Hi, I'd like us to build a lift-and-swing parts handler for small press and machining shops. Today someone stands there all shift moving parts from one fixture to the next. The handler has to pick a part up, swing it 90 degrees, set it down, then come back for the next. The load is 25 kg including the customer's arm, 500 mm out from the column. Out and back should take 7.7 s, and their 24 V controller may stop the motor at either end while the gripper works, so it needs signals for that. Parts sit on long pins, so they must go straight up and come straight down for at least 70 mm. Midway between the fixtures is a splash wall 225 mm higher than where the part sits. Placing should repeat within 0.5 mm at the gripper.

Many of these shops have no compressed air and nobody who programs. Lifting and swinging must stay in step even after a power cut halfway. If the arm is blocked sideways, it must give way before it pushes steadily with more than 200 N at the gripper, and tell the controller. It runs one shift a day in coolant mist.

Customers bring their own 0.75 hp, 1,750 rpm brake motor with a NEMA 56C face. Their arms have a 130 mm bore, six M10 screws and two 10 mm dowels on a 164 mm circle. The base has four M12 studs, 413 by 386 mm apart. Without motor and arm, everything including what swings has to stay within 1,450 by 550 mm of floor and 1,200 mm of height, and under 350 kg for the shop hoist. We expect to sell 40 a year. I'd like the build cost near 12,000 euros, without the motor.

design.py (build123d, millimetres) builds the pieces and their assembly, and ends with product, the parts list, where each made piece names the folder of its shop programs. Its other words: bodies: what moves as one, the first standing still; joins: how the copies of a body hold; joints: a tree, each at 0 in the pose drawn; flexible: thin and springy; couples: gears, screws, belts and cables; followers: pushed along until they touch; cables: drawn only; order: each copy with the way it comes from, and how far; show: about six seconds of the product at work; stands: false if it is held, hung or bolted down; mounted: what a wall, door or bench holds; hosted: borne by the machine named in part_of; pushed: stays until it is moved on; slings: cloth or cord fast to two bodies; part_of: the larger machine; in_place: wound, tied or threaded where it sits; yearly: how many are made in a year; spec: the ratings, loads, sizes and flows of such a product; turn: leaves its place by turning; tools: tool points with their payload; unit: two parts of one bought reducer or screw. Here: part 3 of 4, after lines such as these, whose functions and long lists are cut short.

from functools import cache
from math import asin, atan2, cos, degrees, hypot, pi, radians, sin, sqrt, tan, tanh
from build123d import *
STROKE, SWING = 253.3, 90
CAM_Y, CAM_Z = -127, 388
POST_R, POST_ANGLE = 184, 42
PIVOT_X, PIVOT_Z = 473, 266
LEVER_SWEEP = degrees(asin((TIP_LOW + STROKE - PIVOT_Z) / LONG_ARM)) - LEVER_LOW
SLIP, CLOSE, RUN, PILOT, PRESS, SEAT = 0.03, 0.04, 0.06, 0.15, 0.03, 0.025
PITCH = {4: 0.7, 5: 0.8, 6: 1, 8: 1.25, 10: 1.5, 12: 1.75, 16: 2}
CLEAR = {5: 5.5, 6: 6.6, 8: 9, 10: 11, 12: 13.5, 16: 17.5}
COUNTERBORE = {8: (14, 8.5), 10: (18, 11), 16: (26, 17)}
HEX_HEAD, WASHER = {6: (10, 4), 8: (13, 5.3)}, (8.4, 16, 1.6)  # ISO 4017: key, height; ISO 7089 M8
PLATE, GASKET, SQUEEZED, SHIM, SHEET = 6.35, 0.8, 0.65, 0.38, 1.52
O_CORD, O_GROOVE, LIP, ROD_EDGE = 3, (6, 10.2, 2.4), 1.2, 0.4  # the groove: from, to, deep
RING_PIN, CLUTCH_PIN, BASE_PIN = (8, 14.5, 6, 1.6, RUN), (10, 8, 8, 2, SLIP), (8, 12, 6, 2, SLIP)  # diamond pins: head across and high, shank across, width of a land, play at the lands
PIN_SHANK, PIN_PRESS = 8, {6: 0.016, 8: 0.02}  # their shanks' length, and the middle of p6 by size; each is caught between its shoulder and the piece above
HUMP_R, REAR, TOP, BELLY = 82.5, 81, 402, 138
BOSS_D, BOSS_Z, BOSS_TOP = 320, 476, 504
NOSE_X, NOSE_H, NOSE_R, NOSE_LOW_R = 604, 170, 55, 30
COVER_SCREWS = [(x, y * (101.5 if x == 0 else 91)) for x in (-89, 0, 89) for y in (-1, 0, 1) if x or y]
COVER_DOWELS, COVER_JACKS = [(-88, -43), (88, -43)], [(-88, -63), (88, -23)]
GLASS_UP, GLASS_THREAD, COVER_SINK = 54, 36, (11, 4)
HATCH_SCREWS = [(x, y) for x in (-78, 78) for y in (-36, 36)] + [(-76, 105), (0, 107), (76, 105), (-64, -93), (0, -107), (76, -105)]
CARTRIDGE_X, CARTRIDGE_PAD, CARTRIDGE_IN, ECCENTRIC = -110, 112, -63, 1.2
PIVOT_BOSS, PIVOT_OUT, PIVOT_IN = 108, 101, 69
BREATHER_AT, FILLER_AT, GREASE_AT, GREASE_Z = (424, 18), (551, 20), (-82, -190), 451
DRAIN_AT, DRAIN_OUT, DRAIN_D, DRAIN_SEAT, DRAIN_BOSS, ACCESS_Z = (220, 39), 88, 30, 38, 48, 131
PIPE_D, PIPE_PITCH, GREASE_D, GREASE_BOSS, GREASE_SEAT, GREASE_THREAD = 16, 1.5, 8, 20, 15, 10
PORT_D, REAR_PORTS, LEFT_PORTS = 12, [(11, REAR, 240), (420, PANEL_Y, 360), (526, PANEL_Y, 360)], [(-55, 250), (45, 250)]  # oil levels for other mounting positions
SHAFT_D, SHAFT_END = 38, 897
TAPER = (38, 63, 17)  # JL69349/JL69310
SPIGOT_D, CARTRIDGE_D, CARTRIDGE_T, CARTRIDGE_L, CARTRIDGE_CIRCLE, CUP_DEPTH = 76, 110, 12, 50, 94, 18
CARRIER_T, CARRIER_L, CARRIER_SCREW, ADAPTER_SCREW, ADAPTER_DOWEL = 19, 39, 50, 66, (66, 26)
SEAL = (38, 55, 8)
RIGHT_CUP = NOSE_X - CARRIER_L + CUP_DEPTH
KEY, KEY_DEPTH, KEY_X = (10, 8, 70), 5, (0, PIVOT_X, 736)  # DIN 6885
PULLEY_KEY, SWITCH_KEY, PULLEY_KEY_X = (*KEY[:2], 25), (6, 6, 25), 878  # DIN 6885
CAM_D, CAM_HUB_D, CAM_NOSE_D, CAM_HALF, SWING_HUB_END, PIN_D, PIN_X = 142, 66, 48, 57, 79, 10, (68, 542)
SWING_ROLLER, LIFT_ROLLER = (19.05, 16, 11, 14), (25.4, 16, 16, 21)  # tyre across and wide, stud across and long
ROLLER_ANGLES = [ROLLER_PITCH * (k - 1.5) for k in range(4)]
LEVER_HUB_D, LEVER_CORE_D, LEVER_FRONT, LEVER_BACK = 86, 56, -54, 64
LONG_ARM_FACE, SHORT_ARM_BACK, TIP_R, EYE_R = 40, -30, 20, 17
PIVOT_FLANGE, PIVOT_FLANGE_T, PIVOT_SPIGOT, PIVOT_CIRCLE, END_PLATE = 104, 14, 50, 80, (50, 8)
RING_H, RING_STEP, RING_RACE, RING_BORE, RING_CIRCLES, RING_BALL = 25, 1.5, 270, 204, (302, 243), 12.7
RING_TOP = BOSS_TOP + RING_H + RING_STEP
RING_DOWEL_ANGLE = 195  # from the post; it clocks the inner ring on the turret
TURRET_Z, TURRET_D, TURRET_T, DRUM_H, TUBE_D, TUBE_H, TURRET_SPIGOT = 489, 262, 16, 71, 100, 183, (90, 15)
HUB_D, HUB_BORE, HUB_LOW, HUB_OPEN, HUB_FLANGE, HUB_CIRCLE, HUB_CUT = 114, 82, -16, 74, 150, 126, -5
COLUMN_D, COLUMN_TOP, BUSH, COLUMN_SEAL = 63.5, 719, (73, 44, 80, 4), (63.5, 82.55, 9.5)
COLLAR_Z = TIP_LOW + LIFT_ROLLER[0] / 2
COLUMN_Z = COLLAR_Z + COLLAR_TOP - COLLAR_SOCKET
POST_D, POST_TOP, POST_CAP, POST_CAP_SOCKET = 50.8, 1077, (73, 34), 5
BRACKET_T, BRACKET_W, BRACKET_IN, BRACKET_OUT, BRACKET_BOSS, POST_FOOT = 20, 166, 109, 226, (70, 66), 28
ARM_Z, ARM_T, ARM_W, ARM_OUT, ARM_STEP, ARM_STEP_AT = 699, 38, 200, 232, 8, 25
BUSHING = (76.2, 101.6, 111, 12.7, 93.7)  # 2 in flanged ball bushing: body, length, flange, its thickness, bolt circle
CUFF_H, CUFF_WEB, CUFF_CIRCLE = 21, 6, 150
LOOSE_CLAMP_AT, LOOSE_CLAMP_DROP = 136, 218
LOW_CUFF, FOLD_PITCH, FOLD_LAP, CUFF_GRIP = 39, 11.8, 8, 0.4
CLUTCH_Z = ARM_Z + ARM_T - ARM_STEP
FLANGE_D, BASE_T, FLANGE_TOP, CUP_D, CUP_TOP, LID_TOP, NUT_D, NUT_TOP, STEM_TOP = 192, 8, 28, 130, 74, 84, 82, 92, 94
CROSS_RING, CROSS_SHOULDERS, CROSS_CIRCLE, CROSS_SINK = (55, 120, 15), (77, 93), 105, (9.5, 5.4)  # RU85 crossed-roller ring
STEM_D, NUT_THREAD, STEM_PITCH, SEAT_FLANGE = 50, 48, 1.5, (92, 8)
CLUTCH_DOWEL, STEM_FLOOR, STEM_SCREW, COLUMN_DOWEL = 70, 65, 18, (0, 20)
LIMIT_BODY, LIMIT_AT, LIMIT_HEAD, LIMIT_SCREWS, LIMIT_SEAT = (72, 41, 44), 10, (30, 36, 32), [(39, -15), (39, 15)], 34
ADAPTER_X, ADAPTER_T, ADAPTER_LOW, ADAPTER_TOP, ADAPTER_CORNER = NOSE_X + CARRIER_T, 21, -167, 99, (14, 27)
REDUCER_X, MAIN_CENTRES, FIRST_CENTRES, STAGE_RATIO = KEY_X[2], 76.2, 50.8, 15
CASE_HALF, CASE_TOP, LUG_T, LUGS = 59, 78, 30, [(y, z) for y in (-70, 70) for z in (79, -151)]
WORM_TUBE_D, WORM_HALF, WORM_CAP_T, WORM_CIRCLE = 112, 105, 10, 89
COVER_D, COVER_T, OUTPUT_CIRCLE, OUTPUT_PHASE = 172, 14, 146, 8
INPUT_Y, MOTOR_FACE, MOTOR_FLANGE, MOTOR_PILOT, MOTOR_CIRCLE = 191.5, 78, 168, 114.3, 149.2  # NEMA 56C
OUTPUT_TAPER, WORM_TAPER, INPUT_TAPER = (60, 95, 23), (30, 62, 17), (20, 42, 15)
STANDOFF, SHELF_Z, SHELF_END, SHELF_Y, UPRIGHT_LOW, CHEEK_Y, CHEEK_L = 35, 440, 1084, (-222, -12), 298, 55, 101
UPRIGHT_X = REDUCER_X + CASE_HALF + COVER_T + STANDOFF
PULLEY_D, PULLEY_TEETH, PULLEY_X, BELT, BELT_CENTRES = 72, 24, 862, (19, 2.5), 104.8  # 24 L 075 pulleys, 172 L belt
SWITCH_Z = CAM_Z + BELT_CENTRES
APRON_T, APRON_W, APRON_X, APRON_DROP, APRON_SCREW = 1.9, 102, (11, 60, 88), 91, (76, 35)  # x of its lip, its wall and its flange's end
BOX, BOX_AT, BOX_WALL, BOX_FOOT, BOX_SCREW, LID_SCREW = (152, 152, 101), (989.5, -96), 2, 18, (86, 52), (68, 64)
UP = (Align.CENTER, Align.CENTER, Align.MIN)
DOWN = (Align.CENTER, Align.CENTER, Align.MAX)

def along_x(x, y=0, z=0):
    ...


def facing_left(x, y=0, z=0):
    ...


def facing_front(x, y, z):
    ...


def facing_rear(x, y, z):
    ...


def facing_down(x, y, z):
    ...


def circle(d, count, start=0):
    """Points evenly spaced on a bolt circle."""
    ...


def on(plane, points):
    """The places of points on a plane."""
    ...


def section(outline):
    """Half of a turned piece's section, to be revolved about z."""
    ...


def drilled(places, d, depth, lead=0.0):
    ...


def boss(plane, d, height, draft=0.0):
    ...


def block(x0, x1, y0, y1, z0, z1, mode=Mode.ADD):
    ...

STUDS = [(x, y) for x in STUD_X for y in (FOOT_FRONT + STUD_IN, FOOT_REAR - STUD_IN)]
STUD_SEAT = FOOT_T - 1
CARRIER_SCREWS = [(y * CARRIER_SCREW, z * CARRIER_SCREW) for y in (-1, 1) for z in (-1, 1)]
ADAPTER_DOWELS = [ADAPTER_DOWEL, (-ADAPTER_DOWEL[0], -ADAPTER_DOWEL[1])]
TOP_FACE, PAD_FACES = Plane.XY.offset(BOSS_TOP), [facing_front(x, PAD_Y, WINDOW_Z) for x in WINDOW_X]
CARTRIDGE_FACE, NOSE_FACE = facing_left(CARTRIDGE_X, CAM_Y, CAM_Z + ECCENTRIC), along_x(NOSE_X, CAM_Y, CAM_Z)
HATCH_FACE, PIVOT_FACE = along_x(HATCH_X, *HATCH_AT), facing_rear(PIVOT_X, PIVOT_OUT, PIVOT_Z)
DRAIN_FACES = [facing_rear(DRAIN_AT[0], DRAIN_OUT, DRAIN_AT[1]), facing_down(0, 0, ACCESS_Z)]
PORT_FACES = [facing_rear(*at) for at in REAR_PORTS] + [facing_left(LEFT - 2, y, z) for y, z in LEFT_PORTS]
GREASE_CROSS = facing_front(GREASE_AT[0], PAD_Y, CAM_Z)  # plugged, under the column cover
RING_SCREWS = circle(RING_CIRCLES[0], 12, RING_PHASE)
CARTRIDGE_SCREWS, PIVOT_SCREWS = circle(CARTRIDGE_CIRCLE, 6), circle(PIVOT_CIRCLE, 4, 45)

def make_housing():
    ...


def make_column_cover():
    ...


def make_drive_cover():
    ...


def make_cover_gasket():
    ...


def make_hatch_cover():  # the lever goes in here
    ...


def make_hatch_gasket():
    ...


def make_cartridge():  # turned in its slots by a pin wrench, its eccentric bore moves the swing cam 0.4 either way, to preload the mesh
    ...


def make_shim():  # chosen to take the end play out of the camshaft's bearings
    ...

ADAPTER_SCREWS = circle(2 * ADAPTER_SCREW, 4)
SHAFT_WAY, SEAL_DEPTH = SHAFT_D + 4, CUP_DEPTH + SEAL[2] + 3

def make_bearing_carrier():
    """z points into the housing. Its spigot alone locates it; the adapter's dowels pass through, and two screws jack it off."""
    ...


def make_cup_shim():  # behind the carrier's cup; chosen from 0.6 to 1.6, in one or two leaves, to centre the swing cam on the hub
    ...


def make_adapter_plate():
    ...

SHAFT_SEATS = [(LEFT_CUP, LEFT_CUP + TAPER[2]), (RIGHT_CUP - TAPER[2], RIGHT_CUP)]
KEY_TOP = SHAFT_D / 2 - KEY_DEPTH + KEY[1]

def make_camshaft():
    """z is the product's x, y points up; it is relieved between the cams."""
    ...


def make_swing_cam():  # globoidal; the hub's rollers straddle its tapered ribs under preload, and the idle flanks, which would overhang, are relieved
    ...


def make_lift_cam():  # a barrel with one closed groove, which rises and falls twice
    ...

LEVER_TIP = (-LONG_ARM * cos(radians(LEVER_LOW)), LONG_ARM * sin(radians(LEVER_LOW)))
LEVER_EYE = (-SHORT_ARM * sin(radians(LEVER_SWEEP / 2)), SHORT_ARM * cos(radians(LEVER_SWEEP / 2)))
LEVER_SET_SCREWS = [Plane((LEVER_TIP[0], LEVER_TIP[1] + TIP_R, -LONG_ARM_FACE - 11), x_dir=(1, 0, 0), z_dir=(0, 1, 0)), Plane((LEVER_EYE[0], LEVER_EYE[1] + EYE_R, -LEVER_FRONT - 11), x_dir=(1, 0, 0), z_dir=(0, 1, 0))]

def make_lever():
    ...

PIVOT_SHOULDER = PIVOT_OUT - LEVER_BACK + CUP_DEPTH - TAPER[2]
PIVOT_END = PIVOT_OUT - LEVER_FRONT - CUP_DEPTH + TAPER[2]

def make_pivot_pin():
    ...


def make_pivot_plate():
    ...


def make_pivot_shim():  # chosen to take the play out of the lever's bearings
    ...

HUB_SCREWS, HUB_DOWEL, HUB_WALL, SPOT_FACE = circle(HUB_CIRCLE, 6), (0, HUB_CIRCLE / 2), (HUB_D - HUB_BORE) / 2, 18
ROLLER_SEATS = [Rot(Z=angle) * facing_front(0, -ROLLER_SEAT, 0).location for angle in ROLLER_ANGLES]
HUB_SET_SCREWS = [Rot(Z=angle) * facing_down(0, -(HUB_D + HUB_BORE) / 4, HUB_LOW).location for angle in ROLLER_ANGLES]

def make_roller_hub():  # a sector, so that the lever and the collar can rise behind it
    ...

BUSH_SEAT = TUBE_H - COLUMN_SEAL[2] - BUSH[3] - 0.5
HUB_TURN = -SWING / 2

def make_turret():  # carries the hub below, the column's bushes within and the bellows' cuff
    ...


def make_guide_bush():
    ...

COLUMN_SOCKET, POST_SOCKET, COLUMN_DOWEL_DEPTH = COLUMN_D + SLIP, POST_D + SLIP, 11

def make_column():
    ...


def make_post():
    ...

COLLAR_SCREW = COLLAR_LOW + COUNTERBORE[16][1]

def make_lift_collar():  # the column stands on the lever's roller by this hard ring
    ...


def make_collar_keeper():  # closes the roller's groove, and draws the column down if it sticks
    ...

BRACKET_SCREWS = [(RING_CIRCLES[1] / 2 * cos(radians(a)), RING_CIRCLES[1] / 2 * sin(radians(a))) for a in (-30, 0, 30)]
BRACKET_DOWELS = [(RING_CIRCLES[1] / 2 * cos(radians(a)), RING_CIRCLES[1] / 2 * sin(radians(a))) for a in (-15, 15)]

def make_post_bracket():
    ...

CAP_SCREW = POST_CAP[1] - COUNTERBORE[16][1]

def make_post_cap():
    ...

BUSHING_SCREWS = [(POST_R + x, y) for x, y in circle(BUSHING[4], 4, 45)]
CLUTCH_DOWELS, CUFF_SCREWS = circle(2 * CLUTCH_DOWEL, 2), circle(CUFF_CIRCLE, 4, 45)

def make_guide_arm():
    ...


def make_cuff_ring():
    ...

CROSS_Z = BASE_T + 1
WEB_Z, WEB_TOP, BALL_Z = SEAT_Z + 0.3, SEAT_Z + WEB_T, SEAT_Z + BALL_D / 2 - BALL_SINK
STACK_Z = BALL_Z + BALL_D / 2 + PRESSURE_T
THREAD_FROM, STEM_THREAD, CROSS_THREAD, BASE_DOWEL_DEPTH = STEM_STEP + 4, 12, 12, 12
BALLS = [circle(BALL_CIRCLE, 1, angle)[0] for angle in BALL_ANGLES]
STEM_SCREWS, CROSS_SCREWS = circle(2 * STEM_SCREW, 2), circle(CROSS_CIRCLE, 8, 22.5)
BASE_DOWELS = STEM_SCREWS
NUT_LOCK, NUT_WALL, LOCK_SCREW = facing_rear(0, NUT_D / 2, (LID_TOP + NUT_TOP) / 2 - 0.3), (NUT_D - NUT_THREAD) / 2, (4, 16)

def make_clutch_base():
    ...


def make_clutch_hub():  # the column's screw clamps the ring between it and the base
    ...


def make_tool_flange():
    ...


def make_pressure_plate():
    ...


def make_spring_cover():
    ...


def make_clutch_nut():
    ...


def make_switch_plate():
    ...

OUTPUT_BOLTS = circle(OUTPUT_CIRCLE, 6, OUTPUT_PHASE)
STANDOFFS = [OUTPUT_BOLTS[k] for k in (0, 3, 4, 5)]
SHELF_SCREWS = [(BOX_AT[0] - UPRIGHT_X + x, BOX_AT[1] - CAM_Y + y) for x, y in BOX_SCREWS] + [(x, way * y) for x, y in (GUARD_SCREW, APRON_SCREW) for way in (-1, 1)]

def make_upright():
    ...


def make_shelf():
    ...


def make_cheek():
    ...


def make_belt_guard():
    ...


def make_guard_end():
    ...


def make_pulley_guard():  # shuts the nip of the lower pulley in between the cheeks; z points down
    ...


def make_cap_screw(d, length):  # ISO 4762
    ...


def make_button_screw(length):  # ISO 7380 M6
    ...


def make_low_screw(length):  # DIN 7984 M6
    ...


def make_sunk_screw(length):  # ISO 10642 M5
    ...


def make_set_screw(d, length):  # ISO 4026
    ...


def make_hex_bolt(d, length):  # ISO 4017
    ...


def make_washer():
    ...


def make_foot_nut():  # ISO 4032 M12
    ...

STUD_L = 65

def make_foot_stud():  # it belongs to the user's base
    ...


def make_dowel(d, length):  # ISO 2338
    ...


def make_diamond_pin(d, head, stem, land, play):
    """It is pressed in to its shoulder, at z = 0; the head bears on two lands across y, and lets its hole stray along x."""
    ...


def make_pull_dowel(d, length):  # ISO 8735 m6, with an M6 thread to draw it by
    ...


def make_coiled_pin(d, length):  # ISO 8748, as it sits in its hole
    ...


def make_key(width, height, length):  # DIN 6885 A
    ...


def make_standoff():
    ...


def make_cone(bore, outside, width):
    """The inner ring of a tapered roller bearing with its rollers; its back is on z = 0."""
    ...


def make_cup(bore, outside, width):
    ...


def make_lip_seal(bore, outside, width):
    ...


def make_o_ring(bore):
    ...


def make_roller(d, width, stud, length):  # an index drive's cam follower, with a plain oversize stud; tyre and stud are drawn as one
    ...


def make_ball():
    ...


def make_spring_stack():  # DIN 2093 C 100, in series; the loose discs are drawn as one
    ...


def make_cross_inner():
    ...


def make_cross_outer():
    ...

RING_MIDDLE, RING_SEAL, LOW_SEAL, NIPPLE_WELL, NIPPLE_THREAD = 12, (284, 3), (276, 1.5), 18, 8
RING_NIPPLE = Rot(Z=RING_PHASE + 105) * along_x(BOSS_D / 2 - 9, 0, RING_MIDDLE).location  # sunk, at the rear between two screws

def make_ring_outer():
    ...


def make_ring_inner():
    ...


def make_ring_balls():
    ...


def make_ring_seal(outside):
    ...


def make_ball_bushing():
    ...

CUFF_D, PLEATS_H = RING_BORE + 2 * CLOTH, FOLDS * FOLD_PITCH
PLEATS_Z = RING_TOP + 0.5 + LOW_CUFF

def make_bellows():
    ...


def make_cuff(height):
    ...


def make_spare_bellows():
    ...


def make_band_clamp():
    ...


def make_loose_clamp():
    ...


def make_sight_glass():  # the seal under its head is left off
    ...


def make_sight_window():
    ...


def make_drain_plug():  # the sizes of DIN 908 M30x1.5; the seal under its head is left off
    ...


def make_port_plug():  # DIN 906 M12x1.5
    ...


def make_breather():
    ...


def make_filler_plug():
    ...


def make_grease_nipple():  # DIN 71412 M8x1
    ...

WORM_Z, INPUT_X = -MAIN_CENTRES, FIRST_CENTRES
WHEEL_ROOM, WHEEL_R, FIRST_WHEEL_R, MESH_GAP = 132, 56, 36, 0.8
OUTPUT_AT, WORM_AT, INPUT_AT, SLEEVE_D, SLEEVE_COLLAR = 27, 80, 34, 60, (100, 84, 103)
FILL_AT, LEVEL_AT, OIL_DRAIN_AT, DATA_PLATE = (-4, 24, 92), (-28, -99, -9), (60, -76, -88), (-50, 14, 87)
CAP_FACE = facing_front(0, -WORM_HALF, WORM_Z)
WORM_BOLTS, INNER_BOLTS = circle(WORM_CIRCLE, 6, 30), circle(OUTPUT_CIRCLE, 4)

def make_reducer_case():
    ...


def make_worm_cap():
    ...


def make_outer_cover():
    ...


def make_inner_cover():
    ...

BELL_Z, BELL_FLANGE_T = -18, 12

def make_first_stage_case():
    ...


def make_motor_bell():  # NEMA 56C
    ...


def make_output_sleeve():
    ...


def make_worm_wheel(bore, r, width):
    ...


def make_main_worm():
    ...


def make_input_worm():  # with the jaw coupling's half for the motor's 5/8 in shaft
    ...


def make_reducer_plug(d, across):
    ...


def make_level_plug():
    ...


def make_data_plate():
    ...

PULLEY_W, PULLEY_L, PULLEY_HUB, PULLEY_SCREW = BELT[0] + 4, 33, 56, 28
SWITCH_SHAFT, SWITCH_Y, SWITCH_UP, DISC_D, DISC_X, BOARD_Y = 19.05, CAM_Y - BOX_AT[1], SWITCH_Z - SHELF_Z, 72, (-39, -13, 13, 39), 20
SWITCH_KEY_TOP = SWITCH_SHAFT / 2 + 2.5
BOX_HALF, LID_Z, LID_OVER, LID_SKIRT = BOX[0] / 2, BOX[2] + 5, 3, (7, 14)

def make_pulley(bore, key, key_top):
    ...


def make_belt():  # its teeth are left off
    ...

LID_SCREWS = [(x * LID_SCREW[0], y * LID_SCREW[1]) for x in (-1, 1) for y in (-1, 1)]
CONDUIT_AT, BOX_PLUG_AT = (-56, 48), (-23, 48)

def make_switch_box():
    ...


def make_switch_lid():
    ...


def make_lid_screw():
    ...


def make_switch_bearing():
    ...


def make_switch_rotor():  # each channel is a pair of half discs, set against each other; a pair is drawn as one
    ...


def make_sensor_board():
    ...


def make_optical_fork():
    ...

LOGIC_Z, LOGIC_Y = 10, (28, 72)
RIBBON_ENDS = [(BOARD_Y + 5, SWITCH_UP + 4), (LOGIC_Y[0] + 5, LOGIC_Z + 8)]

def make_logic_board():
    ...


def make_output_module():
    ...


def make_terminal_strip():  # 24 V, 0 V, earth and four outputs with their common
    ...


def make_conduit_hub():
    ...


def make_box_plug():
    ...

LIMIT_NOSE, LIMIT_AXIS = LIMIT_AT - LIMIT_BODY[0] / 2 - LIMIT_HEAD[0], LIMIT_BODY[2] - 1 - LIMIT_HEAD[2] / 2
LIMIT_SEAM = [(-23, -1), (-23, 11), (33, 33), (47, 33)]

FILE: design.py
def make_limit_switch():
    length, width, height = LIMIT_BODY
    front, back, head = LIMIT_AT - length / 2, LIMIT_AT + length / 2, facing_left(LIMIT_NOSE, 0, LIMIT_AXIS)
    corners = [(y * (LIMIT_HEAD[1] / 2 - 4), z * (LIMIT_HEAD[2] / 2 - 4)) for y in (-1, 1) for z in (-1, 1)]
    with BuildPart() as part:
        block(front, back, -width / 2, width / 2, 0, height)
        with Locations(head):
            Box(*LIMIT_HEAD[1:], LIMIT_HEAD[0], align=DOWN)
        fillet(part.edges().filter_by(Axis.X), 1.5)
        with Locations(*on(head.offset(1 - LIMIT_HEAD[0]), corners)):  # the head's lugs
            Box(9, 9, 5, align=UP)
        for place in on(head, corners):  # its screws
            boss(place, 5, 2.5, 20)
        with BuildSketch(Plane.XZ.offset(width / 2), Plane.XZ.offset(0.8 - width / 2)):  # the seam of the plug-in top
            with BuildLine():
                FilletPolyline(*LIMIT_SEAM, radius=2)
            trace(line_width=1)
        extrude(amount=-0.8, mode=Mode.SUBTRACT)
        with BuildSketch(Plane.XY.offset(height)):  # the top's two screws
            with Locations((front + 7, 0), (back - 6, 0)):
                Circle(4)
                Circle(3.2, mode=Mode.SUBTRACT)
                Rectangle(1, 7)
        extrude(amount=-1.5, mode=Mode.SUBTRACT)
        with BuildSketch(Plane.XY.offset(LIMIT_SEAT)):
            with Locations(*[(x, y * 4 / 3) for x, y in LIMIT_SCREWS]):
                SlotOverall(20, 10, rotation=90)
        extrude(amount=height, mode=Mode.SUBTRACT)
        drilled(on(Plane.XY.offset(height), LIMIT_SCREWS), CLEAR[5], height)
        drilled([along_x(back, 0, 13)], 12, 3)
    return part.part


def make_limit_plunger():
    with BuildPart() as part:
        revolve(section([(0, 0), (22, 0), (20, 5), (11, 7), (9, 7), (9, 18), (0, 18)]), Axis.Z)
        boss(facing_front(0, 2, 15.5), 11, 4)
    return part.part


if __name__ == "__main__":
    shaft = along_x(0, CAM_Y, CAM_Z).location
    lever = facing_front(PIVOT_X, 0, PIVOT_Z).location
    hub = Pos(Z=CAM_Z) * Rot(Z=HUB_TURN)
    turret = Pos(Z=TURRET_Z) * Rot(Z=HUB_TURN)
    swung = Rot(Z=POST_ANGLE)
    bracket, arm, clutch = swung * Pos(Z=RING_TOP), swung * Pos(Z=ARM_Z), swung * Pos(Z=CLUTCH_Z)
    limit = clutch * Pos(Z=STEM_TOP + PLATE)
    over, in_groove = Rot(X=180), Pos(Z=(O_GROOVE[0] + O_GROOVE[1]) / 2)
    covers = [face.offset(SQUEEZED) for face in PAD_FACES]
    hatch = HATCH_FACE.offset(SQUEEZED)
    cartridge, carrier = along_x(CARTRIDGE_X - SHIM, CAM_Y, CAM_Z + ECCENTRIC), facing_left(NOSE_X, CAM_Y, CAM_Z)
    adapter, pivot = along_x(ADAPTER_X, CAM_Y, CAM_Z), facing_front(PIVOT_X, PIVOT_OUT, PIVOT_Z)
    reducer = Pos(REDUCER_X, CAM_Y, CAM_Z)
    worm, input_worm = reducer * facing_rear(0, 0, WORM_Z).location, reducer * Pos(INPUT_X, INPUT_Y, WORM_Z)
    output, outer_face = shaft * Pos(Z=REDUCER_X), along_x(REDUCER_X + CASE_HALF + COVER_T, CAM_Y, CAM_Z)
    upright, shelf = along_x(UPRIGHT_X, CAM_Y, CAM_Z), Plane.XY.offset(SHELF_Z).shift_origin((UPRIGHT_X, CAM_Y, SHELF_Z))
    box, under_shelf = Pos(*BOX_AT, SHELF_Z), facing_down(UPRIGHT_X, CAM_Y, SHELF_Z - PLATE)
    pulleys = [along_x(PULLEY_X, CAM_Y, z).location for z in (CAM_Z, SWITCH_Z)]
    bearings = [facing_left(SHAFT_SEATS[0][1], CAM_Y, CAM_Z).location, along_x(SHAFT_SEATS[1][0], CAM_Y, CAM_Z).location, pivot.location * Pos(Z=PIVOT_SHOULDER), pivot.location * Pos(Z=PIVOT_END) * over]
    pair = lambda place, at: [place * Pos(Z=at), place * Pos(Z=-at) * over]
    sunk = lambda plane, size, points: on(plane.offset(-COUNTERBORE[size][1]), points)
    inner_screws = sunk(Plane(bracket), 8, circle(RING_CIRCLES[1], 12)[2:-1])
    copies = lambda piece, places: [place * piece for place in places]

    assembly = Compound(children=[
        Location() * make_housing(),  # Housing-1
        covers[0].location * make_column_cover(),  # Column cover-1
        covers[1].location * make_drive_cover(),  # Drive cover-1
        *copies(make_cover_gasket(), [face.location for face in PAD_FACES]),  # Cover gasket
        hatch.location * make_hatch_cover(),  # Hatch cover-1
        HATCH_FACE.location * make_hatch_gasket(),  # Hatch gasket-1
        *copies(make_button_screw(16), on(covers[0].offset(PLATE), COVER_SCREWS)),  # Cover screw
        *copies(make_low_screw(12), on(covers[1].offset(PLATE - COVER_SINK[1]), COVER_SCREWS)),  # Drive cover screw
        *copies(make_hex_bolt(6, 16), on(hatch.offset(PLATE), HATCH_SCREWS)),  # Hatch bolt
        *copies(make_dowel(6, 16), on(PAD_FACES[1].offset(-11), COVER_DOWELS)),  # Cover dowel
        on(covers[0].offset(PLATE), [(0, GLASS_UP)])[0] * make_sight_glass(),  # Sight glass-1
        on(covers[0].offset(PLATE), [(0, GLASS_UP)])[0] * make_sight_window(),  # Sight window-1
        *copies(make_drain_plug(), [face.location for face in DRAIN_FACES]),  # Drain plug
        *copies(make_port_plug(), [face.location for face in PORT_FACES]),  # Port plug
        Pos(*BREATHER_AT, TOP) * make_breather(),  # Breather-1
        Pos(*FILLER_AT, TOP) * make_filler_plug(),  # Filler plug-1
        *copies(make_grease_nipple(), [Pos(*GREASE_AT, GREASE_Z), Pos(Z=BOSS_TOP) * RING_NIPPLE]),  # Grease nipple
        GREASE_CROSS.offset(-1).location * make_set_screw(6, 8),  # Grease way plug-1

        *copies(make_foot_stud(), on(Plane.XY.offset(STUD_L), STUDS)),  # Foot stud
        *copies(make_foot_nut(), on(Plane.XY.offset(STUD_SEAT), STUDS)),  # Foot nut
        shaft * make_camshaft(),  # Camshaft-1
        shaft * make_swing_cam(),  # Swing cam-1
        shaft * Pos(Z=PIVOT_X) * make_lift_cam(),  # Lift cam-1
        *copies(make_key(*KEY), [Pos(x, CAM_Y, CAM_Z + KEY_TOP - KEY[1]) for x in KEY_X]),  # Key
        *copies(make_coiled_pin(PIN_D, 60), [facing_front(x, CAM_Y + 30, CAM_Z).location for x in PIN_X]),  # Cam pin
        *copies(make_cone(*TAPER), bearings),  # Bearing cone
        *copies(make_cup(*TAPER), bearings),  # Bearing cup
        cartridge.location * make_cartridge(),  # Eccentric cartridge-1
        cartridge.location * make_shim(),  # Shim-1
        *copies(make_cap_screw(8, 25), on(CARTRIDGE_FACE.offset(SHIM + CARTRIDGE_T + WASHER[2]), CARTRIDGE_SCREWS)),  # Cartridge screw
        *copies(make_washer(), on(CARTRIDGE_FACE.offset(SHIM + CARTRIDGE_T), CARTRIDGE_SCREWS) + on(upright.offset(PLATE), STANDOFFS)),  # Slot washer
        carrier.location * make_bearing_carrier(),  # Bearing carrier-1
        shaft * Pos(Z=RIGHT_CUP) * make_cup_shim(),  # Cup shim-1
        *copies(make_o_ring(71), [cartridge.location * in_groove, carrier.location * Pos(Y=ECCENTRIC) * in_groove]),  # Spigot O-ring
        shaft * Pos(Z=NOSE_X - CARRIER_L + SEAL_DEPTH - SEAL[2]) * make_lip_seal(*SEAL),  # Shaft seal-1
        *copies(make_cap_screw(10, 25), sunk(adapter, 10, CARRIER_SCREWS) + sunk(adapter.offset(ADAPTER_T), 10, ADAPTER_SCREWS)),  # Flange screw
        *copies(make_pull_dowel(10, 50), on(NOSE_FACE.offset(-15), ADAPTER_DOWELS)),  # Flange dowel
        adapter.location * make_adapter_plate(),  # Adapter plate-1
        lever * make_lever(),  # Lift lever-1
        *copies(make_roller(*LIFT_ROLLER), [lever * Pos(*LEVER_EYE, -LEVER_FRONT), lever * Pos(*LEVER_TIP, -LONG_ARM_FACE)]),  # Lever roller
        *copies(make_set_screw(6, 8), [lever * face.offset(LIFT_ROLLER[2] / 2 + 8 - r).location for face, r in zip(LEVER_SET_SCREWS, (TIP_R, EYE_R))]),  # Lever set screw
        pivot.location * make_pivot_pin(),  # Pivot pin-1
        pivot.location * in_groove * make_o_ring(45),  # Pivot O-ring-1
        *copies(make_cap_screw(10, 30), on(PIVOT_FACE.offset(PIVOT_FLANGE_T), PIVOT_SCREWS)),  # Pivot screw
        pivot.location * Pos(Z=PIVOT_END - SHIM) * make_pivot_shim(),  # Pivot shim-1
        pivot.location * Pos(Z=PIVOT_END) * make_pivot_plate(),  # Pivot end plate-1
        pivot.location * Pos(Z=PIVOT_END + END_PLATE[1]) * make_cap_screw(12, 30),  # Pivot end screw-1
        hub * make_roller_hub(),  # Roller hub-1
        *copies(make_roller(*SWING_ROLLER), [hub * seat for seat in ROLLER_SEATS]),  # Swing roller
        *copies(make_set_screw(5, 10), [hub * place * Pos(Z=HUB_LOW + SWING_ROLLER[2] / 2 + 10) for place in HUB_SET_SCREWS]),  # Hub set screw
        turret * make_turret(),  # Turret-1
        *copies(make_cap_screw(10, 30), on(Plane(turret).offset(TURRET_T), HUB_SCREWS)),  # Hub screw
        *copies(make_dowel(8, 30), on(Plane(turret).offset(-14), [HUB_DOWEL]) + on(Plane(bracket).offset(-13), BRACKET_DOWELS)),  # Turret dowel
        swung * Rot(Z=RING_DOWEL_ANGLE) * Pos(RING_CIRCLES[1] / 2, 0, TURRET_Z + TURRET_T) * make_diamond_pin(*RING_PIN),  # Ring diamond pin-1
        *copies(make_guide_bush(), [turret * Pos(Z=-TURRET_SPIGOT[1]), turret * Pos(Z=BUSH_SEAT) * over]),  # Guide bush
        turret * Pos(Z=TUBE_H - 0.5 - COLUMN_SEAL[2]) * make_lip_seal(*COLUMN_SEAL),  # Column seal-1
        Pos(Z=BOSS_TOP) * make_ring_outer(),  # Slewing outer ring-1
        swung * Pos(Z=BOSS_TOP) * make_ring_inner(),  # Slewing inner ring-1
        Pos(Z=BOSS_TOP + RING_MIDDLE) * make_ring_balls(),  # Slewing balls-1
        Pos(Z=BOSS_TOP + RING_H - RING_SEAL[1]) * make_ring_seal(RING_SEAL[0]),  # Slewing seal-1
        Pos(Z=BOSS_TOP + LOW_SEAL[1]) * make_ring_seal(LOW_SEAL[0]),  # Slewing lower seal-1
        *copies(make_cap_screw(8, 30), sunk(TOP_FACE.offset(RING_H), 8, RING_SCREWS) + inner_screws),  # Ring screw
        bracket * make_post_bracket(),  # Post bracket-1
        *copies(make_cap_screw(8, 50), sunk(Plane(bracket).offset(BRACKET_T), 8, BRACKET_SCREWS)),  # Bracket screw
        bracket * Pos(POST_R, 0, POST_FOOT) * make_post(),  # Guide post-1
        swung * Pos(POST_R, 0, POST_TOP - POST_CAP_SOCKET) * make_post_cap(),  # Post cap-1
        *copies(make_cap_screw(16, 35), [bracket * Pos(POST_R, 0, COUNTERBORE[16][1]) * over, swung * Pos(POST_R, 0, POST_TOP - POST_CAP_SOCKET + CAP_SCREW)]),  # Post screw
        swung * Pos(Z=COLUMN_Z) * make_column(),  # Column-1
        swung * Pos(*COLUMN_DOWEL, COLUMN_TOP - COLUMN_DOWEL_DEPTH + 0.5) * make_dowel(8, 20),  # Column dowel-1
        Pos(Z=COLLAR_Z) * make_lift_collar(),  # Lift collar-1
        Pos(Z=COLLAR_Z) * make_collar_keeper(),  # Collar keeper-1
        Pos(Z=COLLAR_Z + COLLAR_SCREW) * over * make_cap_screw(16, 60),  # Collar screw-1
        clutch * Pos(Z=STEM_FLOOR) * make_cap_screw(16, 100),  # Clutch screw-1
        arm * make_guide_arm(),  # Guide arm-1
        arm * Pos(POST_R, 0) * make_ball_bushing(),  # Ball bushing-1
        *copies(make_cap_screw(8, 25), [arm * Pos(x, y, -BUSHING[3]) * over for x, y in BUSHING_SCREWS]),  # Bushing screw
        arm * make_cuff_ring(),  # Cuff ring-1
        *copies(make_button_screw(16), [arm * Pos(x, y, -CUFF_WEB) * over for x, y in CUFF_SCREWS]),  # Cuff screw
        Pos(Z=PLEATS_Z) * make_bellows(),  # Bellows-1
        Pos(Z=PLEATS_Z - LOW_CUFF) * make_cuff(LOW_CUFF),  # Lower cuff-1
        Pos(Z=PLEATS_Z + PLEATS_H) * make_cuff(ARM_Z - 1 - PLEATS_Z - PLEATS_H),  # Upper cuff-1
        *copies(make_band_clamp(), [Pos(Z=z) * Rot(Z=POST_ANGLE + 110) for z in (RING_TOP + 3, ARM_Z - 17)]),  # Band clamp
        swung * make_spare_bellows(),  # Spare bellows-1
        arm * Pos(LOOSE_CLAMP_AT, 0, ARM_T) * make_loose_clamp(),  # Spare clamp-1
        clutch * make_clutch_base(),  # Clutch base-1
        clutch * make_clutch_hub(),  # Clutch hub-1
        clutch * Pos(*BASE_DOWELS[0], 0.5) * make_dowel(8, 20),  # Base dowel-1
        clutch * Pos(*BASE_DOWELS[1], CROSS_Z) * make_diamond_pin(*BASE_PIN),  # Base diamond pin-1
        clutch * Pos(Z=CROSS_Z) * make_cross_inner(),  # Flange bearing inner ring-1
        clutch * Pos(Z=CROSS_Z) * make_cross_outer(),  # Flange bearing outer ring-1
        *copies(make_cap_screw(5, 20), [clutch * place for place in on(facing_down(0, 0, CROSS_Z + CROSS_SINK[1]), CROSS_SCREWS)]),  # Flange bearing screw
        clutch * Pos(*CLUTCH_DOWELS[0], BASE_T - 30.5) * make_dowel(10, 30),  # Clutch dowel-1
        clutch * Pos(*CLUTCH_DOWELS[1]) * make_diamond_pin(*CLUTCH_PIN),  # Clutch diamond pin-1
        clutch * make_tool_flange(),  # Tool flange-1
        *copies(make_ball(), on(Plane(clutch).offset(BALL_Z), BALLS)),  # Clutch ball
        clutch * make_pressure_plate(),  # Pressure plate-1
        clutch * Pos(Z=STACK_Z) * make_spring_stack(),  # Disc spring stack-1
        clutch * make_spring_cover(),  # Spring cover-1
        clutch * make_clutch_nut(),  # Clutch nut-1
        clutch * NUT_LOCK.offset(LOCK_SCREW[1] - NUT_WALL).location * make_set_screw(*LOCK_SCREW),  # Nut lock screw-1
        clutch * Pos(Z=STEM_TOP) * make_switch_plate(),  # Switch plate-1
        *copies(make_sunk_screw(16), on(Plane(limit), STEM_SCREWS)),  # Plate screw
        limit * make_limit_switch(),  # Limit switch-1
        limit * facing_left(LIMIT_NOSE, 0, LIMIT_AXIS).location * make_limit_plunger(),  # Limit plunger-1
        *copies(make_cap_screw(5, 40), on(Plane(limit).offset(LIMIT_SEAT), LIMIT_SCREWS)),  # Limit screw
        reducer * make_reducer_case(),  # Reducer case-1
        reducer * CAP_FACE.location * make_worm_cap(),  # Worm cap-1
        output * Pos(Z=CASE_HALF) * make_outer_cover(),  # Outer cover-1
        reducer * facing_left(-CASE_HALF).location * make_inner_cover(),  # Inner cover-1
        reducer * make_first_stage_case(),  # First stage case-1
        reducer * Pos(INPUT_X, INPUT_Y, BELL_Z) * make_motor_bell(),  # Motor bell-1
        output * make_output_sleeve(),  # Output sleeve-1
        output * make_worm_wheel(SLEEVE_D + 14, WHEEL_R, 28),  # Main wheel-1
        worm * make_main_worm(),  # Main worm-1
        worm * Pos(Z=INPUT_Y) * make_worm_wheel(WORM_TAPER[0], FIRST_WHEEL_R, 20),  # First wheel-1
        input_worm * make_input_worm(),  # Input worm-1
        *copies(make_cone(*OUTPUT_TAPER), pair(output, OUTPUT_AT)),  # Output cone
        *copies(make_cup(*OUTPUT_TAPER), pair(output, OUTPUT_AT)),  # Output cup
        *copies(make_cone(*WORM_TAPER), pair(worm, WORM_AT)),  # Worm cone
        *copies(make_cup(*WORM_TAPER), pair(worm, WORM_AT)),  # Worm cup
        *copies(make_cone(*INPUT_TAPER), pair(input_worm, INPUT_AT)),  # Input cone
        *copies(make_cup(*INPUT_TAPER), pair(input_worm, INPUT_AT)),  # Input cup
        reducer * Pos(*FILL_AT) * Rot(Z=45) * make_reducer_plug(24, 17),  # Reducer filler-1
        reducer * along_x(*OIL_DRAIN_AT).location * make_reducer_plug(PIPE_D, 11),  # Reducer drain-1
        reducer * facing_front(*LEVEL_AT).location * make_level_plug(),  # Level plug-1
        reducer * Pos(*DATA_PLATE) * make_data_plate(),  # Data plate-1
        *copies(make_hex_bolt(8, 25), [reducer * p for p in on(CAP_FACE.offset(WORM_CAP_T), WORM_BOLTS) + on(facing_left(-CASE_HALF - COVER_T), INNER_BOLTS)] + on(outer_face, OUTPUT_BOLTS[1:3])),  # Reducer bolt
        *copies(make_cap_screw(10, 45), on(adapter.offset(ADAPTER_T + LUG_T), LUGS)),  # Reducer screw
        *copies(make_standoff(), on(outer_face, STANDOFFS)),  # Standoff
        upright.location * make_upright(),  # Bracket upright-1
        shelf.offset(-PLATE).location * make_shelf(),  # Bracket shelf-1
        *copies(make_cheek(), [facing_front(UPRIGHT_X + PLATE, CAM_Y + y, UPRIGHT_LOW).location for y in (-CHEEK_Y, CHEEK_Y + PLATE)]),  # Bracket cheek
        *copies(make_cap_screw(8, 16), on(upright.offset(PLATE + WASHER[2]), STANDOFFS)),  # Upright screw
        pulleys[0] * make_pulley(SHAFT_D, PULLEY_KEY, KEY_TOP),  # Camshaft pulley-1
        pulleys[1] * make_pulley(SWITCH_SHAFT, SWITCH_KEY, SWITCH_KEY_TOP),  # Switch pulley-1
        Pos(PULLEY_KEY_X, CAM_Y, CAM_Z + KEY_TOP - PULLEY_KEY[1]) * make_key(*PULLEY_KEY),  # Pulley key-1
        Pos(PULLEY_KEY_X, CAM_Y, SWITCH_Z + SWITCH_KEY_TOP - SWITCH_KEY[1]) * make_key(*SWITCH_KEY),  # Switch key-1
        *copies(make_set_screw(6, 8), [place * facing_front(0, -(d - SLIP) / 2 - 8, PULLEY_SCREW).location for place, d in zip(pulleys, (SHAFT_D, SWITCH_SHAFT))]),  # Pulley set screw
        pulleys[0] * Pos(Z=2) * make_belt(),  # Timing belt-1
        shelf.location * make_belt_guard(),  # Belt guard-1
        shelf.location * make_guard_end(),  # Guard end-1
        under_shelf.location * make_pulley_guard(),  # Pulley guard-1
        *copies(make_button_screw(8), on(shelf.offset(BOX_WALL), SHELF_SCREWS[:4]) + on(shelf.offset(SHEET), SHELF_SCREWS[4:6]) + on(under_shelf.offset(APRON_T), SHELF_SCREWS[6:])),  # Shelf screw
        box * make_switch_box(),  # Switch box-1
        box * Pos(Z=LID_Z) * make_switch_lid(),  # Switch lid-1
        *copies(make_lid_screw(), on(Plane(box).offset(LID_Z), LID_SCREWS)),  # Lid screw
        box * facing_left(-BOX_HALF, SWITCH_Y, SWITCH_UP).location * make_switch_bearing(),  # Switch bearing-1
        box * along_x(0, SWITCH_Y, SWITCH_UP).location * make_switch_rotor(),  # Switch rotor-1
        box * make_sensor_board(),  # Sensor board-1
        *copies(make_optical_fork(), [box * Pos(x, 0, SWITCH_UP) for x in DISC_X]),  # Optical fork
        box * make_logic_board(),  # Logic board-1
        *copies(make_output_module(), [box * Pos(x, LOGIC_Y[0] + 20, LOGIC_Z + 1.6) for x in DISC_X]),  # Output module
        box * Pos(0, LOGIC_Y[1] - 6, LOGIC_Z + 1.6) * make_terminal_strip(),  # Terminal strip-1
        box * along_x(BOX_HALF, *CONDUIT_AT).location * make_conduit_hub(),  # Conduit hub-1
        box * along_x(BOX_HALF, *BOX_PLUG_AT).location * make_box_plug(),  # Box plug-1
    ])


def each(name, first, last=None):
    """Copies of a piece: 1 to first, or first to last."""
    return [f"{name}-{k}" for k in (range(first, last + 1) if last else range(1, first + 1))]


def one(*names):
    return [f"{name}-1" for name in names]


def made(name, material, finish, **more):
    return {name: {"folder": name.lower().replace(" ", "_"), "material": material, "finish": finish, **more}}


def thread(male, d, pitch, place, length):
    """A thread that starts on a plane and runs into the piece."""
    plane = Plane(place) if isinstance(place, Location) else place
    return {"male": male, "d": d, "pitch": pitch, "from": list(plane.origin), "to": list(plane.origin - plane.z_dir * length)}


def put(names, way, travel):
    return {"put": names, "from": list(way), "travel": travel}


def group(name, first, *steps):
    return {"group": name, "steps": [{"put": first}, *steps]}


CYCLE = 7.7  # seconds, at 1750 rpm through 225:1
PAYLOAD, REACH = 25, 500
TEAL, BLACK, GREY = "#1b5560 paint", "#2e2c2c paint", "#9a9da0 paint"
STEEL, DARK, ALUMINIUM = "steel", "blackened steel", "#96948c aluminium"
MILD, C45, ALLOY, BEARING_STEEL, IRON, AL, NBR = "mild steel S235", "steel C45", "alloy steel 42CrMo4", "bearing steel 100Cr6", "cast iron", "aluminium 6061-T6", "rubber NBR"
REDUCER = "double-enveloping worm gear reducer 225:1, 0.81 hp at 1750 rpm, hollow output, NEMA 56C input"
CAM_SWITCH = "electronic rotary cam switch 24 V DC, 4 channels"
LIMIT_SWITCH = "oil-tight limit switch with roller plunger, 600 V 720 VA"
SLEWING = "four-point contact slewing bearing 204 x 320 x 26, preloaded, sealed both sides, with grease port and three 8 H7 dowel holes"
TAPERED = "tapered roller bearing JL69349/JL69310 38 x 63 x 17"
FLANGE_BEARING = ("Flange bearing inner ring", "Flange bearing outer ring")
PLUS_X, MINUS_X, REARWARD, FRONTWARD, ABOVE, BELOW = (1, 0, 0), (-1, 0, 0), (0, 1, 0), (0, -1, 0), (0, 0, 1), (0, 0, -1)
REDUCER_PARTS = {"Reducer case": (TEAL, IRON), "Worm cap": (TEAL, IRON), "Outer cover": (TEAL, IRON), "Inner cover": (TEAL, IRON), "First stage case": (TEAL, IRON), "Motor bell": (TEAL, IRON), "Output sleeve": ("#7a7068 steel", C45), "Main wheel": ("bronze", "phosphor bronze"), "Main worm": (STEEL, ALLOY), "First wheel": ("bronze", "phosphor bronze"), "Input worm": (STEEL, ALLOY), "Reducer filler": (TEAL, MILD), "Reducer drain": (TEAL, MILD), "Level plug": (TEAL, MILD), "Data plate": (ALUMINIUM, AL)}
REDUCER_RINGS = [f"{shaft} {ring}" for shaft in ("Output", "Worm", "Input") for ring in ("cone", "cup")]
SWITCH_PARTS = {"Switch box": (GREY, MILD), "Switch lid": ("#b4b9bd paint", MILD), "Lid screw": ("zinc steel", MILD), "Switch bearing": ("zinc steel", AL), "Switch rotor": (STEEL, AL), "Sensor board": ("green plastic", "FR4"), "Optical fork": ("black plastic", "PC"), "Logic board": ("green plastic", "FR4"), "Output module": ("red plastic", "PC"), "Terminal strip": ("black plastic", "PA6"), "Conduit hub": ("zinc steel", MILD), "Box plug": ("zinc steel", MILD)}
SCREWS = {"Cartridge screw": "M8x25", "Flange screw": "M10x25", "Pivot screw": "M10x30", "Pivot end screw": "M12x30", "Hub screw": "M10x30", "Ring screw": "M8x30", "Bracket screw": "M8x50", "Post screw": "M16x35", "Collar screw": "M16x60", "Clutch screw": "M16x100", "Bushing screw": "M8x25", "Flange bearing screw": "M5x20", "Limit screw": "M5x40", "Reducer screw": "M10x45", "Upright screw": "M8x16"}
DOWELS = {"Cover dowel": "6x16", "Turret dowel": "8x30", "Clutch dowel": "10x30", "Base dowel": "8x20", "Column dowel": "8x20"}
DIAMOND_PINS = {"Ring diamond pin": RING_PIN, "Clutch diamond pin": CLUTCH_PIN, "Base diamond pin": BASE_PIN}
PULLEY_THREAD = lambda bore: [thread(False, 6, 1, facing_front(0, -PULLEY_HUB / 2, PULLEY_SCREW), (PULLEY_HUB - bore) / 2)]
radial = lambda angle: (sin(radians(angle + HUB_TURN)), -cos(radians(angle + HUB_TURN)), 0)

product = {
    "name": "Cam-driven lift-and-swing parts handler",
    "yearly": 40,
    "pieces": {
        **made("Housing", IRON, TEAL), **made("Column cover", MILD, TEAL), **made("Drive cover", MILD, TEAL), **made("Hatch cover", MILD, TEAL),
        **made("Cover gasket", NBR, "black rubber"), **made("Hatch gasket", NBR, "black rubber"),
        **made("Camshaft", ALLOY, STEEL), **made("Swing cam", ALLOY, STEEL), **made("Lift cam", ALLOY, STEEL),
        **made("Eccentric cartridge", C45, TEAL), **made("Shim", "steel DC01", STEEL), **made("Bearing carrier", MILD, TEAL), **made("Adapter plate", MILD, TEAL),
        **made("Lift lever", "ductile iron", "cast iron"), **made("Pivot pin", ALLOY, DARK), **made("Pivot shim", "steel DC01", STEEL), **made("Pivot end plate", C45, STEEL),
        **made("Roller hub", ALLOY, STEEL), **made("Turret", IRON, "cast iron"), **made("Guide bush", "phosphor bronze", "bronze"),
        **made("Column", "hardened shaft steel", STEEL), **made("Guide post", "hardened shaft steel", "#5c524b steel"), **made("Lift collar", BEARING_STEEL, STEEL), **made("Collar keeper", ALLOY, STEEL),
        **made("Post bracket", "aluminium A356", ALUMINIUM), **made("Post cap", AL, ALUMINIUM), **made("Guide arm", AL, ALUMINIUM), **made("Cuff ring", AL, ALUMINIUM),
        **made("Clutch base", C45, DARK),
        **made("Clutch hub", ALLOY, DARK, threads=[thread(True, NUT_THREAD, STEM_PITCH, Plane.XY.offset(STEM_TOP), STEM_TOP - THREAD_FROM)]),
        **made("Clutch nut", C45, DARK, threads=[thread(False, NUT_THREAD, STEM_PITCH, Plane.XY.offset(NUT_TOP), NUT_TOP - LID_TOP)]),
        **made("Tool flange", C45, DARK), **made("Pressure plate", ALLOY, STEEL), **made("Spring cover", C45, DARK), **made("Switch plate", MILD, DARK),
        **made("Bracket upright", MILD, BLACK), **made("Bracket shelf", MILD, BLACK), **made("Bracket cheek", MILD, BLACK),
        **made("Belt guard", "steel DC01", TEAL), **made("Guard end", "steel DC01", TEAL), **made("Pulley guard", "steel DC01", BLACK), **made("Cup shim", "steel DC01", STEEL),
        **{name: {"bought": f"ISO4762 {size}", "finish": TEAL if name in ("Reducer screw", "Cartridge screw") else DARK} for name, size in SCREWS.items()},
        **{name: {"bought": f"ISO2338 {size}"} for name, size in DOWELS.items()},
        "Cover screw": {"bought": "ISO7380 M6x16", "finish": TEAL}, "Cuff screw": {"bought": "ISO7380 M6x16"}, "Shelf screw": {"bought": "ISO7380 M6x8"},
        "Plate screw": {"bought": "ISO10642 M5x16"}, "Reducer bolt": {"bought": "ISO4017 M8x25", "finish": TEAL},
        "Hatch bolt": {"bought": "ISO4017 M6x16", "finish": TEAL}, "Slot washer": {"bought": "ISO7089 M8", "finish": DARK},
        "Lever set screw": {"bought": "ISO4026 M6x8"}, "Pulley set screw": {"bought": "ISO4026 M6x8"}, "Grease way plug": {"bought": "ISO4026 M6x8"}, "Hub set screw": {"bought": "ISO4026 M5x10"},
        "Foot stud": {"bought": "ROD M12x65", "hosted": True}, "Foot nut": {"bought": "ISO4032 M12"}, "Clutch ball": {"bought": "BALL 14"},
        "Spigot O-ring": {"bought": "ORING 71x3", "material": NBR}, "Pivot O-ring": {"bought": "ORING 45x3", "material": NBR},
        **{name: {"bought": f"shouldered diamond locating pin, head {d} x {head}, shank {stem} p6 x {PIN_SHANK}, hardened", "material": BEARING_STEEL, "finish": STEEL} for name, (d, head, stem, *_) in DIAMOND_PINS.items()},
        "Flange dowel": {"bought": "pull dowel ISO 8735 10 x 50", "material": BEARING_STEEL, "finish": STEEL},
        "Drive cover screw": {"bought": "low head socket screw DIN 7984 M6 x 12", "material": ALLOY, "finish": TEAL, "threads": [thread(True, 6, PITCH[6], Plane.XY, 12)]},
        "Cam pin": {"bought": "coiled spring pin ISO 8748 10 x 60", "material": "spring steel", "finish": DARK},
        **{name: {"bought": "parallel key DIN 6885 A {} x {} x {}".format(*size), "material": C45, "finish": STEEL} for name, size in (("Key", KEY), ("Pulley key", PULLEY_KEY), ("Switch key", SWITCH_KEY))},
        "Standoff": {"bought": "hexagon standoff M8 x 35, male and female", "material": MILD, "finish": DARK, "threads": [thread(True, 8, PITCH[8], Plane.XY, 25), thread(False, 8, PITCH[8], Plane.XY.offset(STANDOFF), 14)]},
        **{name: {"bought": TAPERED, "material": BEARING_STEEL, "finish": STEEL} for name in ("Bearing cone", "Bearing cup")},
        **{name: {"bought": SLEWING, "material": ALLOY, "finish": "#54463f steel"} for name in ("Slewing outer ring", "Slewing inner ring", "Slewing balls")},
        **{name: {"bought": SLEWING, "material": NBR, "finish": "#3a3330 rubber"} for name in ("Slewing seal", "Slewing lower seal")},
        "Swing roller": {"bought": "needle roller cam follower 19.05 x 16, plain stud 11", "material": BEARING_STEEL, "finish": STEEL},
        "Lever roller": {"bought": "needle roller cam follower 25.4 x 16, plain stud 16", "material": BEARING_STEEL, "finish": STEEL},

        "Ball bushing": {"bought": "flanged linear ball bearing 50.8 x 76.2 x 101.6", "material": BEARING_STEEL, "finish": STEEL, "grams": 2100},
        "Shaft seal": {"bought": "radial shaft seal 38 x 55 x 8", "material": NBR, "finish": "black rubber"},
        "Column seal": {"bought": "rod lip seal 63.5 x 82.55 x 9.5", "material": NBR, "finish": "black rubber"},
        "Disc spring stack": {"bought": "stack of 5 disc springs DIN 2093 C 100 x 51 x 2.7, free length 31", "material": "spring steel", "finish": DARK},
        **{name: {"bought": "crossed roller ring RU85 55 x 120 x 15, sealed and preloaded", "material": BEARING_STEEL, "finish": STEEL} for name in FLANGE_BEARING},
        "Nut lock screw": {"bought": "brass-tipped set screw M4 x 16", "material": ALLOY, "finish": DARK, "threads": [thread(True, LOCK_SCREW[0], PITCH[4], Plane.XY, LOCK_SCREW[1])]},
        **{name: {"bought": "sewn bellows 204 x 262, coated fabric", "material": "fabric", "finish": "#77756f fabric"} for name in ("Bellows", "Lower cuff", "Upper cuff")},
        "Spare bellows": {"bought": "spare sewn bellows 204 x 262, coated fabric", "material": "fabric", "finish": "#6c6b68 fabric", "grams": 350},
        "Band clamp": {"bought": "worm drive hose clamp 207", "material": "stainless steel 304", "finish": "stainless steel"},
        "Spare clamp": {"bought": "worm drive hose clamp 207, undone", "material": "stainless steel 304", "finish": "stainless steel", "flexible": True},
        "Sight glass": {"bought": "oil sight glass M36x1.5 with inset seal", "material": "brass C360", "finish": "nickel", "threads": [thread(True, GLASS_THREAD, PIPE_PITCH, Plane.XY, 10)]},
        "Sight window": {"bought": "oil sight glass M36x1.5 with inset seal", "material": "glass", "finish": "clear"},
        "Drain plug": {"bought": "magnetic screw plug M30x1.5 with inset seal", "material": MILD, "finish": TEAL, "threads": [thread(True, DRAIN_D, PIPE_PITCH, Plane.XY, 14)]},
        "Port plug": {"bought": "socket pipe plug DIN 906 M12x1.5", "material": MILD, "finish": TEAL, "threads": [thread(True, PORT_D, PIPE_PITCH, Plane.XY, 10)]},
        "Breather": {"bought": "breather M16x1.5", "material": MILD, "finish": TEAL, "grams": 70, "threads": [thread(True, PIPE_D, PIPE_PITCH, Plane.XY, 10)]},
        "Filler plug": {"bought": "square head plug M16x1.5", "material": MILD, "finish": TEAL, "threads": [thread(True, PIPE_D, PIPE_PITCH, Plane.XY, 10)]},
        "Grease nipple": {"bought": "grease nipple DIN 71412 M8x1", "material": MILD, "finish": TEAL, "threads": [thread(True, GREASE_D, 1, Plane.XY, 7)]},
        "Camshaft pulley": {"bought": "timing pulley 24 L 075, bore 38 with keyway", "material": AL, "finish": ALUMINIUM, "threads": PULLEY_THREAD(SHAFT_D)},
        "Switch pulley": {"bought": "timing pulley 24 L 075, bore 19.05 with keyway", "material": AL, "finish": ALUMINIUM, "threads": PULLEY_THREAD(SWITCH_SHAFT)},
        "Timing belt": {"bought": "timing belt 172 L 075", "material": "rubber CR", "finish": "black rubber"},
        **{name: {"bought": REDUCER, "finish": finish, "material": material} for name, (finish, material) in REDUCER_PARTS.items()},
        **{name: {"bought": REDUCER, "finish": STEEL, "material": BEARING_STEEL} for name in REDUCER_RINGS},
        **{name: {"bought": CAM_SWITCH, "finish": finish, "material": material} for name, (finish, material) in SWITCH_PARTS.items()},
        "Limit switch": {"bought": LIMIT_SWITCH, "material": "zinc", "finish": "#8d9190 paint", "grams": 450},
        "Limit plunger": {"bought": LIMIT_SWITCH, "material": MILD, "finish": DARK},
    },
    "bodies": {
        "frame": one("Housing"),
        "camshaft": one("Camshaft", "Swing cam", "Lift cam", "Output sleeve", "Main wheel", "Camshaft pulley", "Pulley key", "Pulley set screw") + each("Key", 3) + each("Cam pin", 2) + each("Bearing cone", 2) + each("Output cone", 2),
        "intermediate": one("Main worm", "First wheel") + each("Worm cone", 2),
        "input": one("Input worm") + each("Input cone", 2),
        "switch rotor": one("Switch rotor", "Switch pulley", "Switch key") + ["Pulley set screw-2"],
        "lever": one("Lift lever") + each("Lever roller", 2) + each("Lever set screw", 2) + each("Bearing cup", 3, 4),
        "turret": one("Turret", "Roller hub", "Column seal", "Slewing inner ring", "Ring diamond pin", "Post bracket", "Guide post", "Post cap", "Bellows", "Lower cuff", "Band clamp") + each("Swing roller", 4) + each("Hub set screw", 4) + each("Hub screw", 6) + each("Turret dowel", 3) + each("Guide bush", 2) + each("Ring screw", 13, 21) + each("Bracket screw", 3) + each("Post screw", 2),
        # The spare bellows and clamp only lie on the arm, as delivered, and are taken off before the first run; here they ride with it
        "column": one("Column", "Lift collar", "Collar keeper", "Upper cuff", "Guide arm", "Ball bushing", "Cuff ring", "Spare bellows", "Spare clamp", "Column dowel", "Clutch dowel", "Clutch diamond pin", "Clutch base", "Base dowel", "Base diamond pin", "Clutch hub", *FLANGE_BEARING, "Tool flange", "Pressure plate", "Disc spring stack", "Spring cover", "Clutch nut", "Nut lock screw", "Switch plate", "Limit switch", "Limit plunger", "Collar screw", "Clutch screw") + ["Band clamp-2"] + each("Bushing screw", 4) + each("Cuff screw", 4) + each("Flange bearing screw", 8) + each("Clutch ball", 6) + each("Plate screw", 2) + each("Limit screw", 2),
    },
    # Screws go in with medium threadlocker; the clutch is packed with grease; pipe plugs, the grease way's plug and the slewing bearing's seat get sealant.
    "joins": [
        *[[f"Bearing cone-{k}", "Camshaft-1", "press"] for k in (1, 2)],
        *[[f"Bearing cup-{k}", "Lift lever-1", "press"] for k in (3, 4)],
        *[[name, "Camshaft-1", "press"] for name in each("Cam pin", 2)],  # driven in; they hold by their own spring
        *[[name, "Lift lever-1", "press"] for name in each("Lever roller", 2)],
        *[[name, "Roller hub-1", "press"] for name in each("Swing roller", 4) + one("Turret dowel")],
        *[[name, "Post bracket-1", "press"] for name in each("Turret dowel", 2, 3)],
        *[[name, "Turret-1", "press"] for name in each("Guide bush", 2) + one("Column seal")],
        *[[name, "Housing-1", "press"] for name in each("Cover dowel", 2) + each("Flange dowel", 2)],
        *[[name, "Guide arm-1", "press"] for name in one("Clutch dowel", "Clutch diamond pin")],
        *[[name, "Clutch base-1", "press"] for name in one("Base dowel", "Base diamond pin")],
        ["Column dowel-1", "Column-1", "press"], ["Ring diamond pin-1", "Turret-1", "press"], ["Shaft seal-1", "Bearing carrier-1", "press"], ["Slewing seal-1", "Slewing outer ring-1", "press"],
        ["Band clamp-1", "Lower cuff-1", "clamp"], ["Lower cuff-1", "Turret-1", "clamp"], ["Band clamp-2", "Upper cuff-1", "clamp"], ["Upper cuff-1", "Cuff ring-1", "clamp"],
        ["Bellows-1", "Lower cuff-1", "sew"], ["Bellows-1", "Upper cuff-1", "sew"],
        ["Spare bellows-1", "Guide arm-1", "rests"], ["Spare clamp-1", "Guide arm-1", "rests"],
        ["Bracket shelf-1", "Bracket upright-1", "weld"], ["Guard end-1", "Belt guard-1", "weld"],  # MIG fillets; TIG on the guard
        *[[cheek, other, "weld"] for cheek in each("Bracket cheek", 2) for other in one("Bracket upright", "Bracket shelf")],
    ],
    "joints": [
        {"name": "camshaft", "type": "hinge", "on": "frame", "moves": "camshaft", "at": [PIVOT_X, CAM_Y, CAM_Z], "axis": PLUS_X},
        {"name": "intermediate", "type": "hinge", "on": "frame", "moves": "intermediate", "at": [REDUCER_X, CAM_Y, CAM_Z + WORM_Z], "axis": REARWARD},
        {"name": "input", "type": "hinge", "on": "frame", "moves": "input", "at": [REDUCER_X + INPUT_X, CAM_Y + INPUT_Y, CAM_Z + WORM_Z], "axis": ABOVE},
        {"name": "switch rotor", "type": "hinge", "on": "frame", "moves": "switch rotor", "at": [BOX_AT[0] - BOX_HALF, CAM_Y, SWITCH_Z], "axis": PLUS_X},
        {"name": "lever", "type": "hinge", "on": "frame", "moves": "lever", "at": [PIVOT_X, 0, PIVOT_Z], "axis": REARWARD, "range": [0, LEVER_SWEEP]},
        {"name": "swing", "type": "hinge", "on": "frame", "moves": "turret", "at": [0, 0, BOSS_TOP + RING_MIDDLE], "axis": ABOVE, "range": [0, SWING]},
        {"name": "lift", "type": "slide", "on": "turret", "moves": "column", "at": [0, 0, TURRET_Z], "axis": ABOVE, "range": [0, STROKE]},
    ],
    "couples": [
        {"follows": "intermediate", "drive": "camshaft", "ratio": STAGE_RATIO, "between": one("Main worm", "Main wheel"), "unit": True},  # the input worm drives, but the gearing is worked back from the camshaft
        {"follows": "input", "drive": "intermediate", "ratio": STAGE_RATIO, "between": one("Input worm", "First wheel"), "unit": True},
        {"follows": "switch rotor", "drive": "camshaft", "between": one("Switch pulley", "Camshaft pulley"), "belt": "Timing belt-1"},
    ],
    "followers": [
        {"joint": "lever", "between": one("Lever roller", "Lift cam"), "pushed": True},
        {"joint": "lift", "between": ["Lift collar-1", "Lever roller-2"], "toward": -1},
        *[{"joint": "swing", "between": [roller, "Swing cam-1"], "pushed": True} for roller in each("Swing roller", 4)],
    ],
    "slings": [["Bellows-1", "turret", "column"]],
    # Supply: the unit is sold without motor and field wiring, so it has no drives; the user's 0.75 hp brake motor goes on the 56C face.
    # 24 V DC, 0.3 A from the user's controller, fused there, and an earth wire: through the conduit hub to the terminal strip, which feeds the logic board.
    # 5 V, 0.1 A from the logic board's regulator: by the ribbon to the sensor board and its four optical forks, whose signals return in it.
    # Four output modules (down at pick, down at place, grip, over the place side) switch 24 V, 0.5 A each to the terminal strip, for the controller's inputs.
    # The limit switch is a dry contact with a conduit entry of its own, for the user's stop circuit; a dog on the user's arm holds it in until the clutch trips.
    # The user fences the sweep of arm and post.
    "cables": [{"d": 1, "finish": "grey plastic", "through": [["frame", [BOX_AT[0], BOX_AT[1] + y, SHELF_Z + z], BELOW] for y, z in RIBBON_ENDS]}],
    "tools": [{"on": "Tool flange-1", "at": [0, 0, CLUTCH_Z + FLANGE_TOP], "payload_kg": PAYLOAD}],
    "order": [
        {"put": one("Housing")},
        group("lever", one("Lift lever"), put(each("Lever roller", 2), FRONTWARD, 30), put(each("Lever set screw", 2), ABOVE, 20), put(["Bearing cone-3", "Bearing cup-3"], REARWARD, 25), put(["Bearing cone-4", "Bearing cup-4"], FRONTWARD, 25)),
        {"put": ["@lever"], "turn": {"at": [PIVOT_X, 0, PIVOT_Z], "axis": REARWARD, "angle": 20}, "path": [[0, 0, -100], [68, 0, 0], [0, 0, -35], [640, 0, 0]]},
        group("pivot", one("Pivot pin"), put(one("Pivot O-ring"), FRONTWARD, 160)),
        put(["@pivot"], REARWARD, 170), put(each("Pivot screw", 4), REARWARD, 40),
        put(one("Pivot shim"), FRONTWARD, 200), put(one("Pivot end plate"), FRONTWARD, 200), put(one("Pivot end screw"), FRONTWARD, 220),
        group("hub", one("Roller hub"), *[put([f"Swing roller-{k + 1}"], radial(angle), 25) for k, angle in enumerate(ROLLER_ANGLES)], put(each("Hub set screw", 4), BELOW, 20), put(one("Turret dowel"), ABOVE, 25)),
        group(
            "turret", one("Turret"), put(one("Guide bush"), BELOW, 55), put(["Guide bush-2"], ABOVE, 70), put(one("Column seal"), ABOVE, 20), put(["@hub"], BELOW, 30), put(each("Hub screw", 6), ABOVE, 202), put(one("Ring diamond pin"), ABOVE, 35),
            put(one("Slewing outer ring", "Slewing inner ring", "Slewing balls", "Slewing seal", "Slewing lower seal"), ABOVE, 182), put(each("Ring screw", 13, 21), ABOVE, 50), put(["Grease nipple-2"], RING_NIPPLE.z_axis.direction, 25),
        ),
        put(["@turret"], ABOVE, 150), put(each("Ring screw", 12), ABOVE, 50),
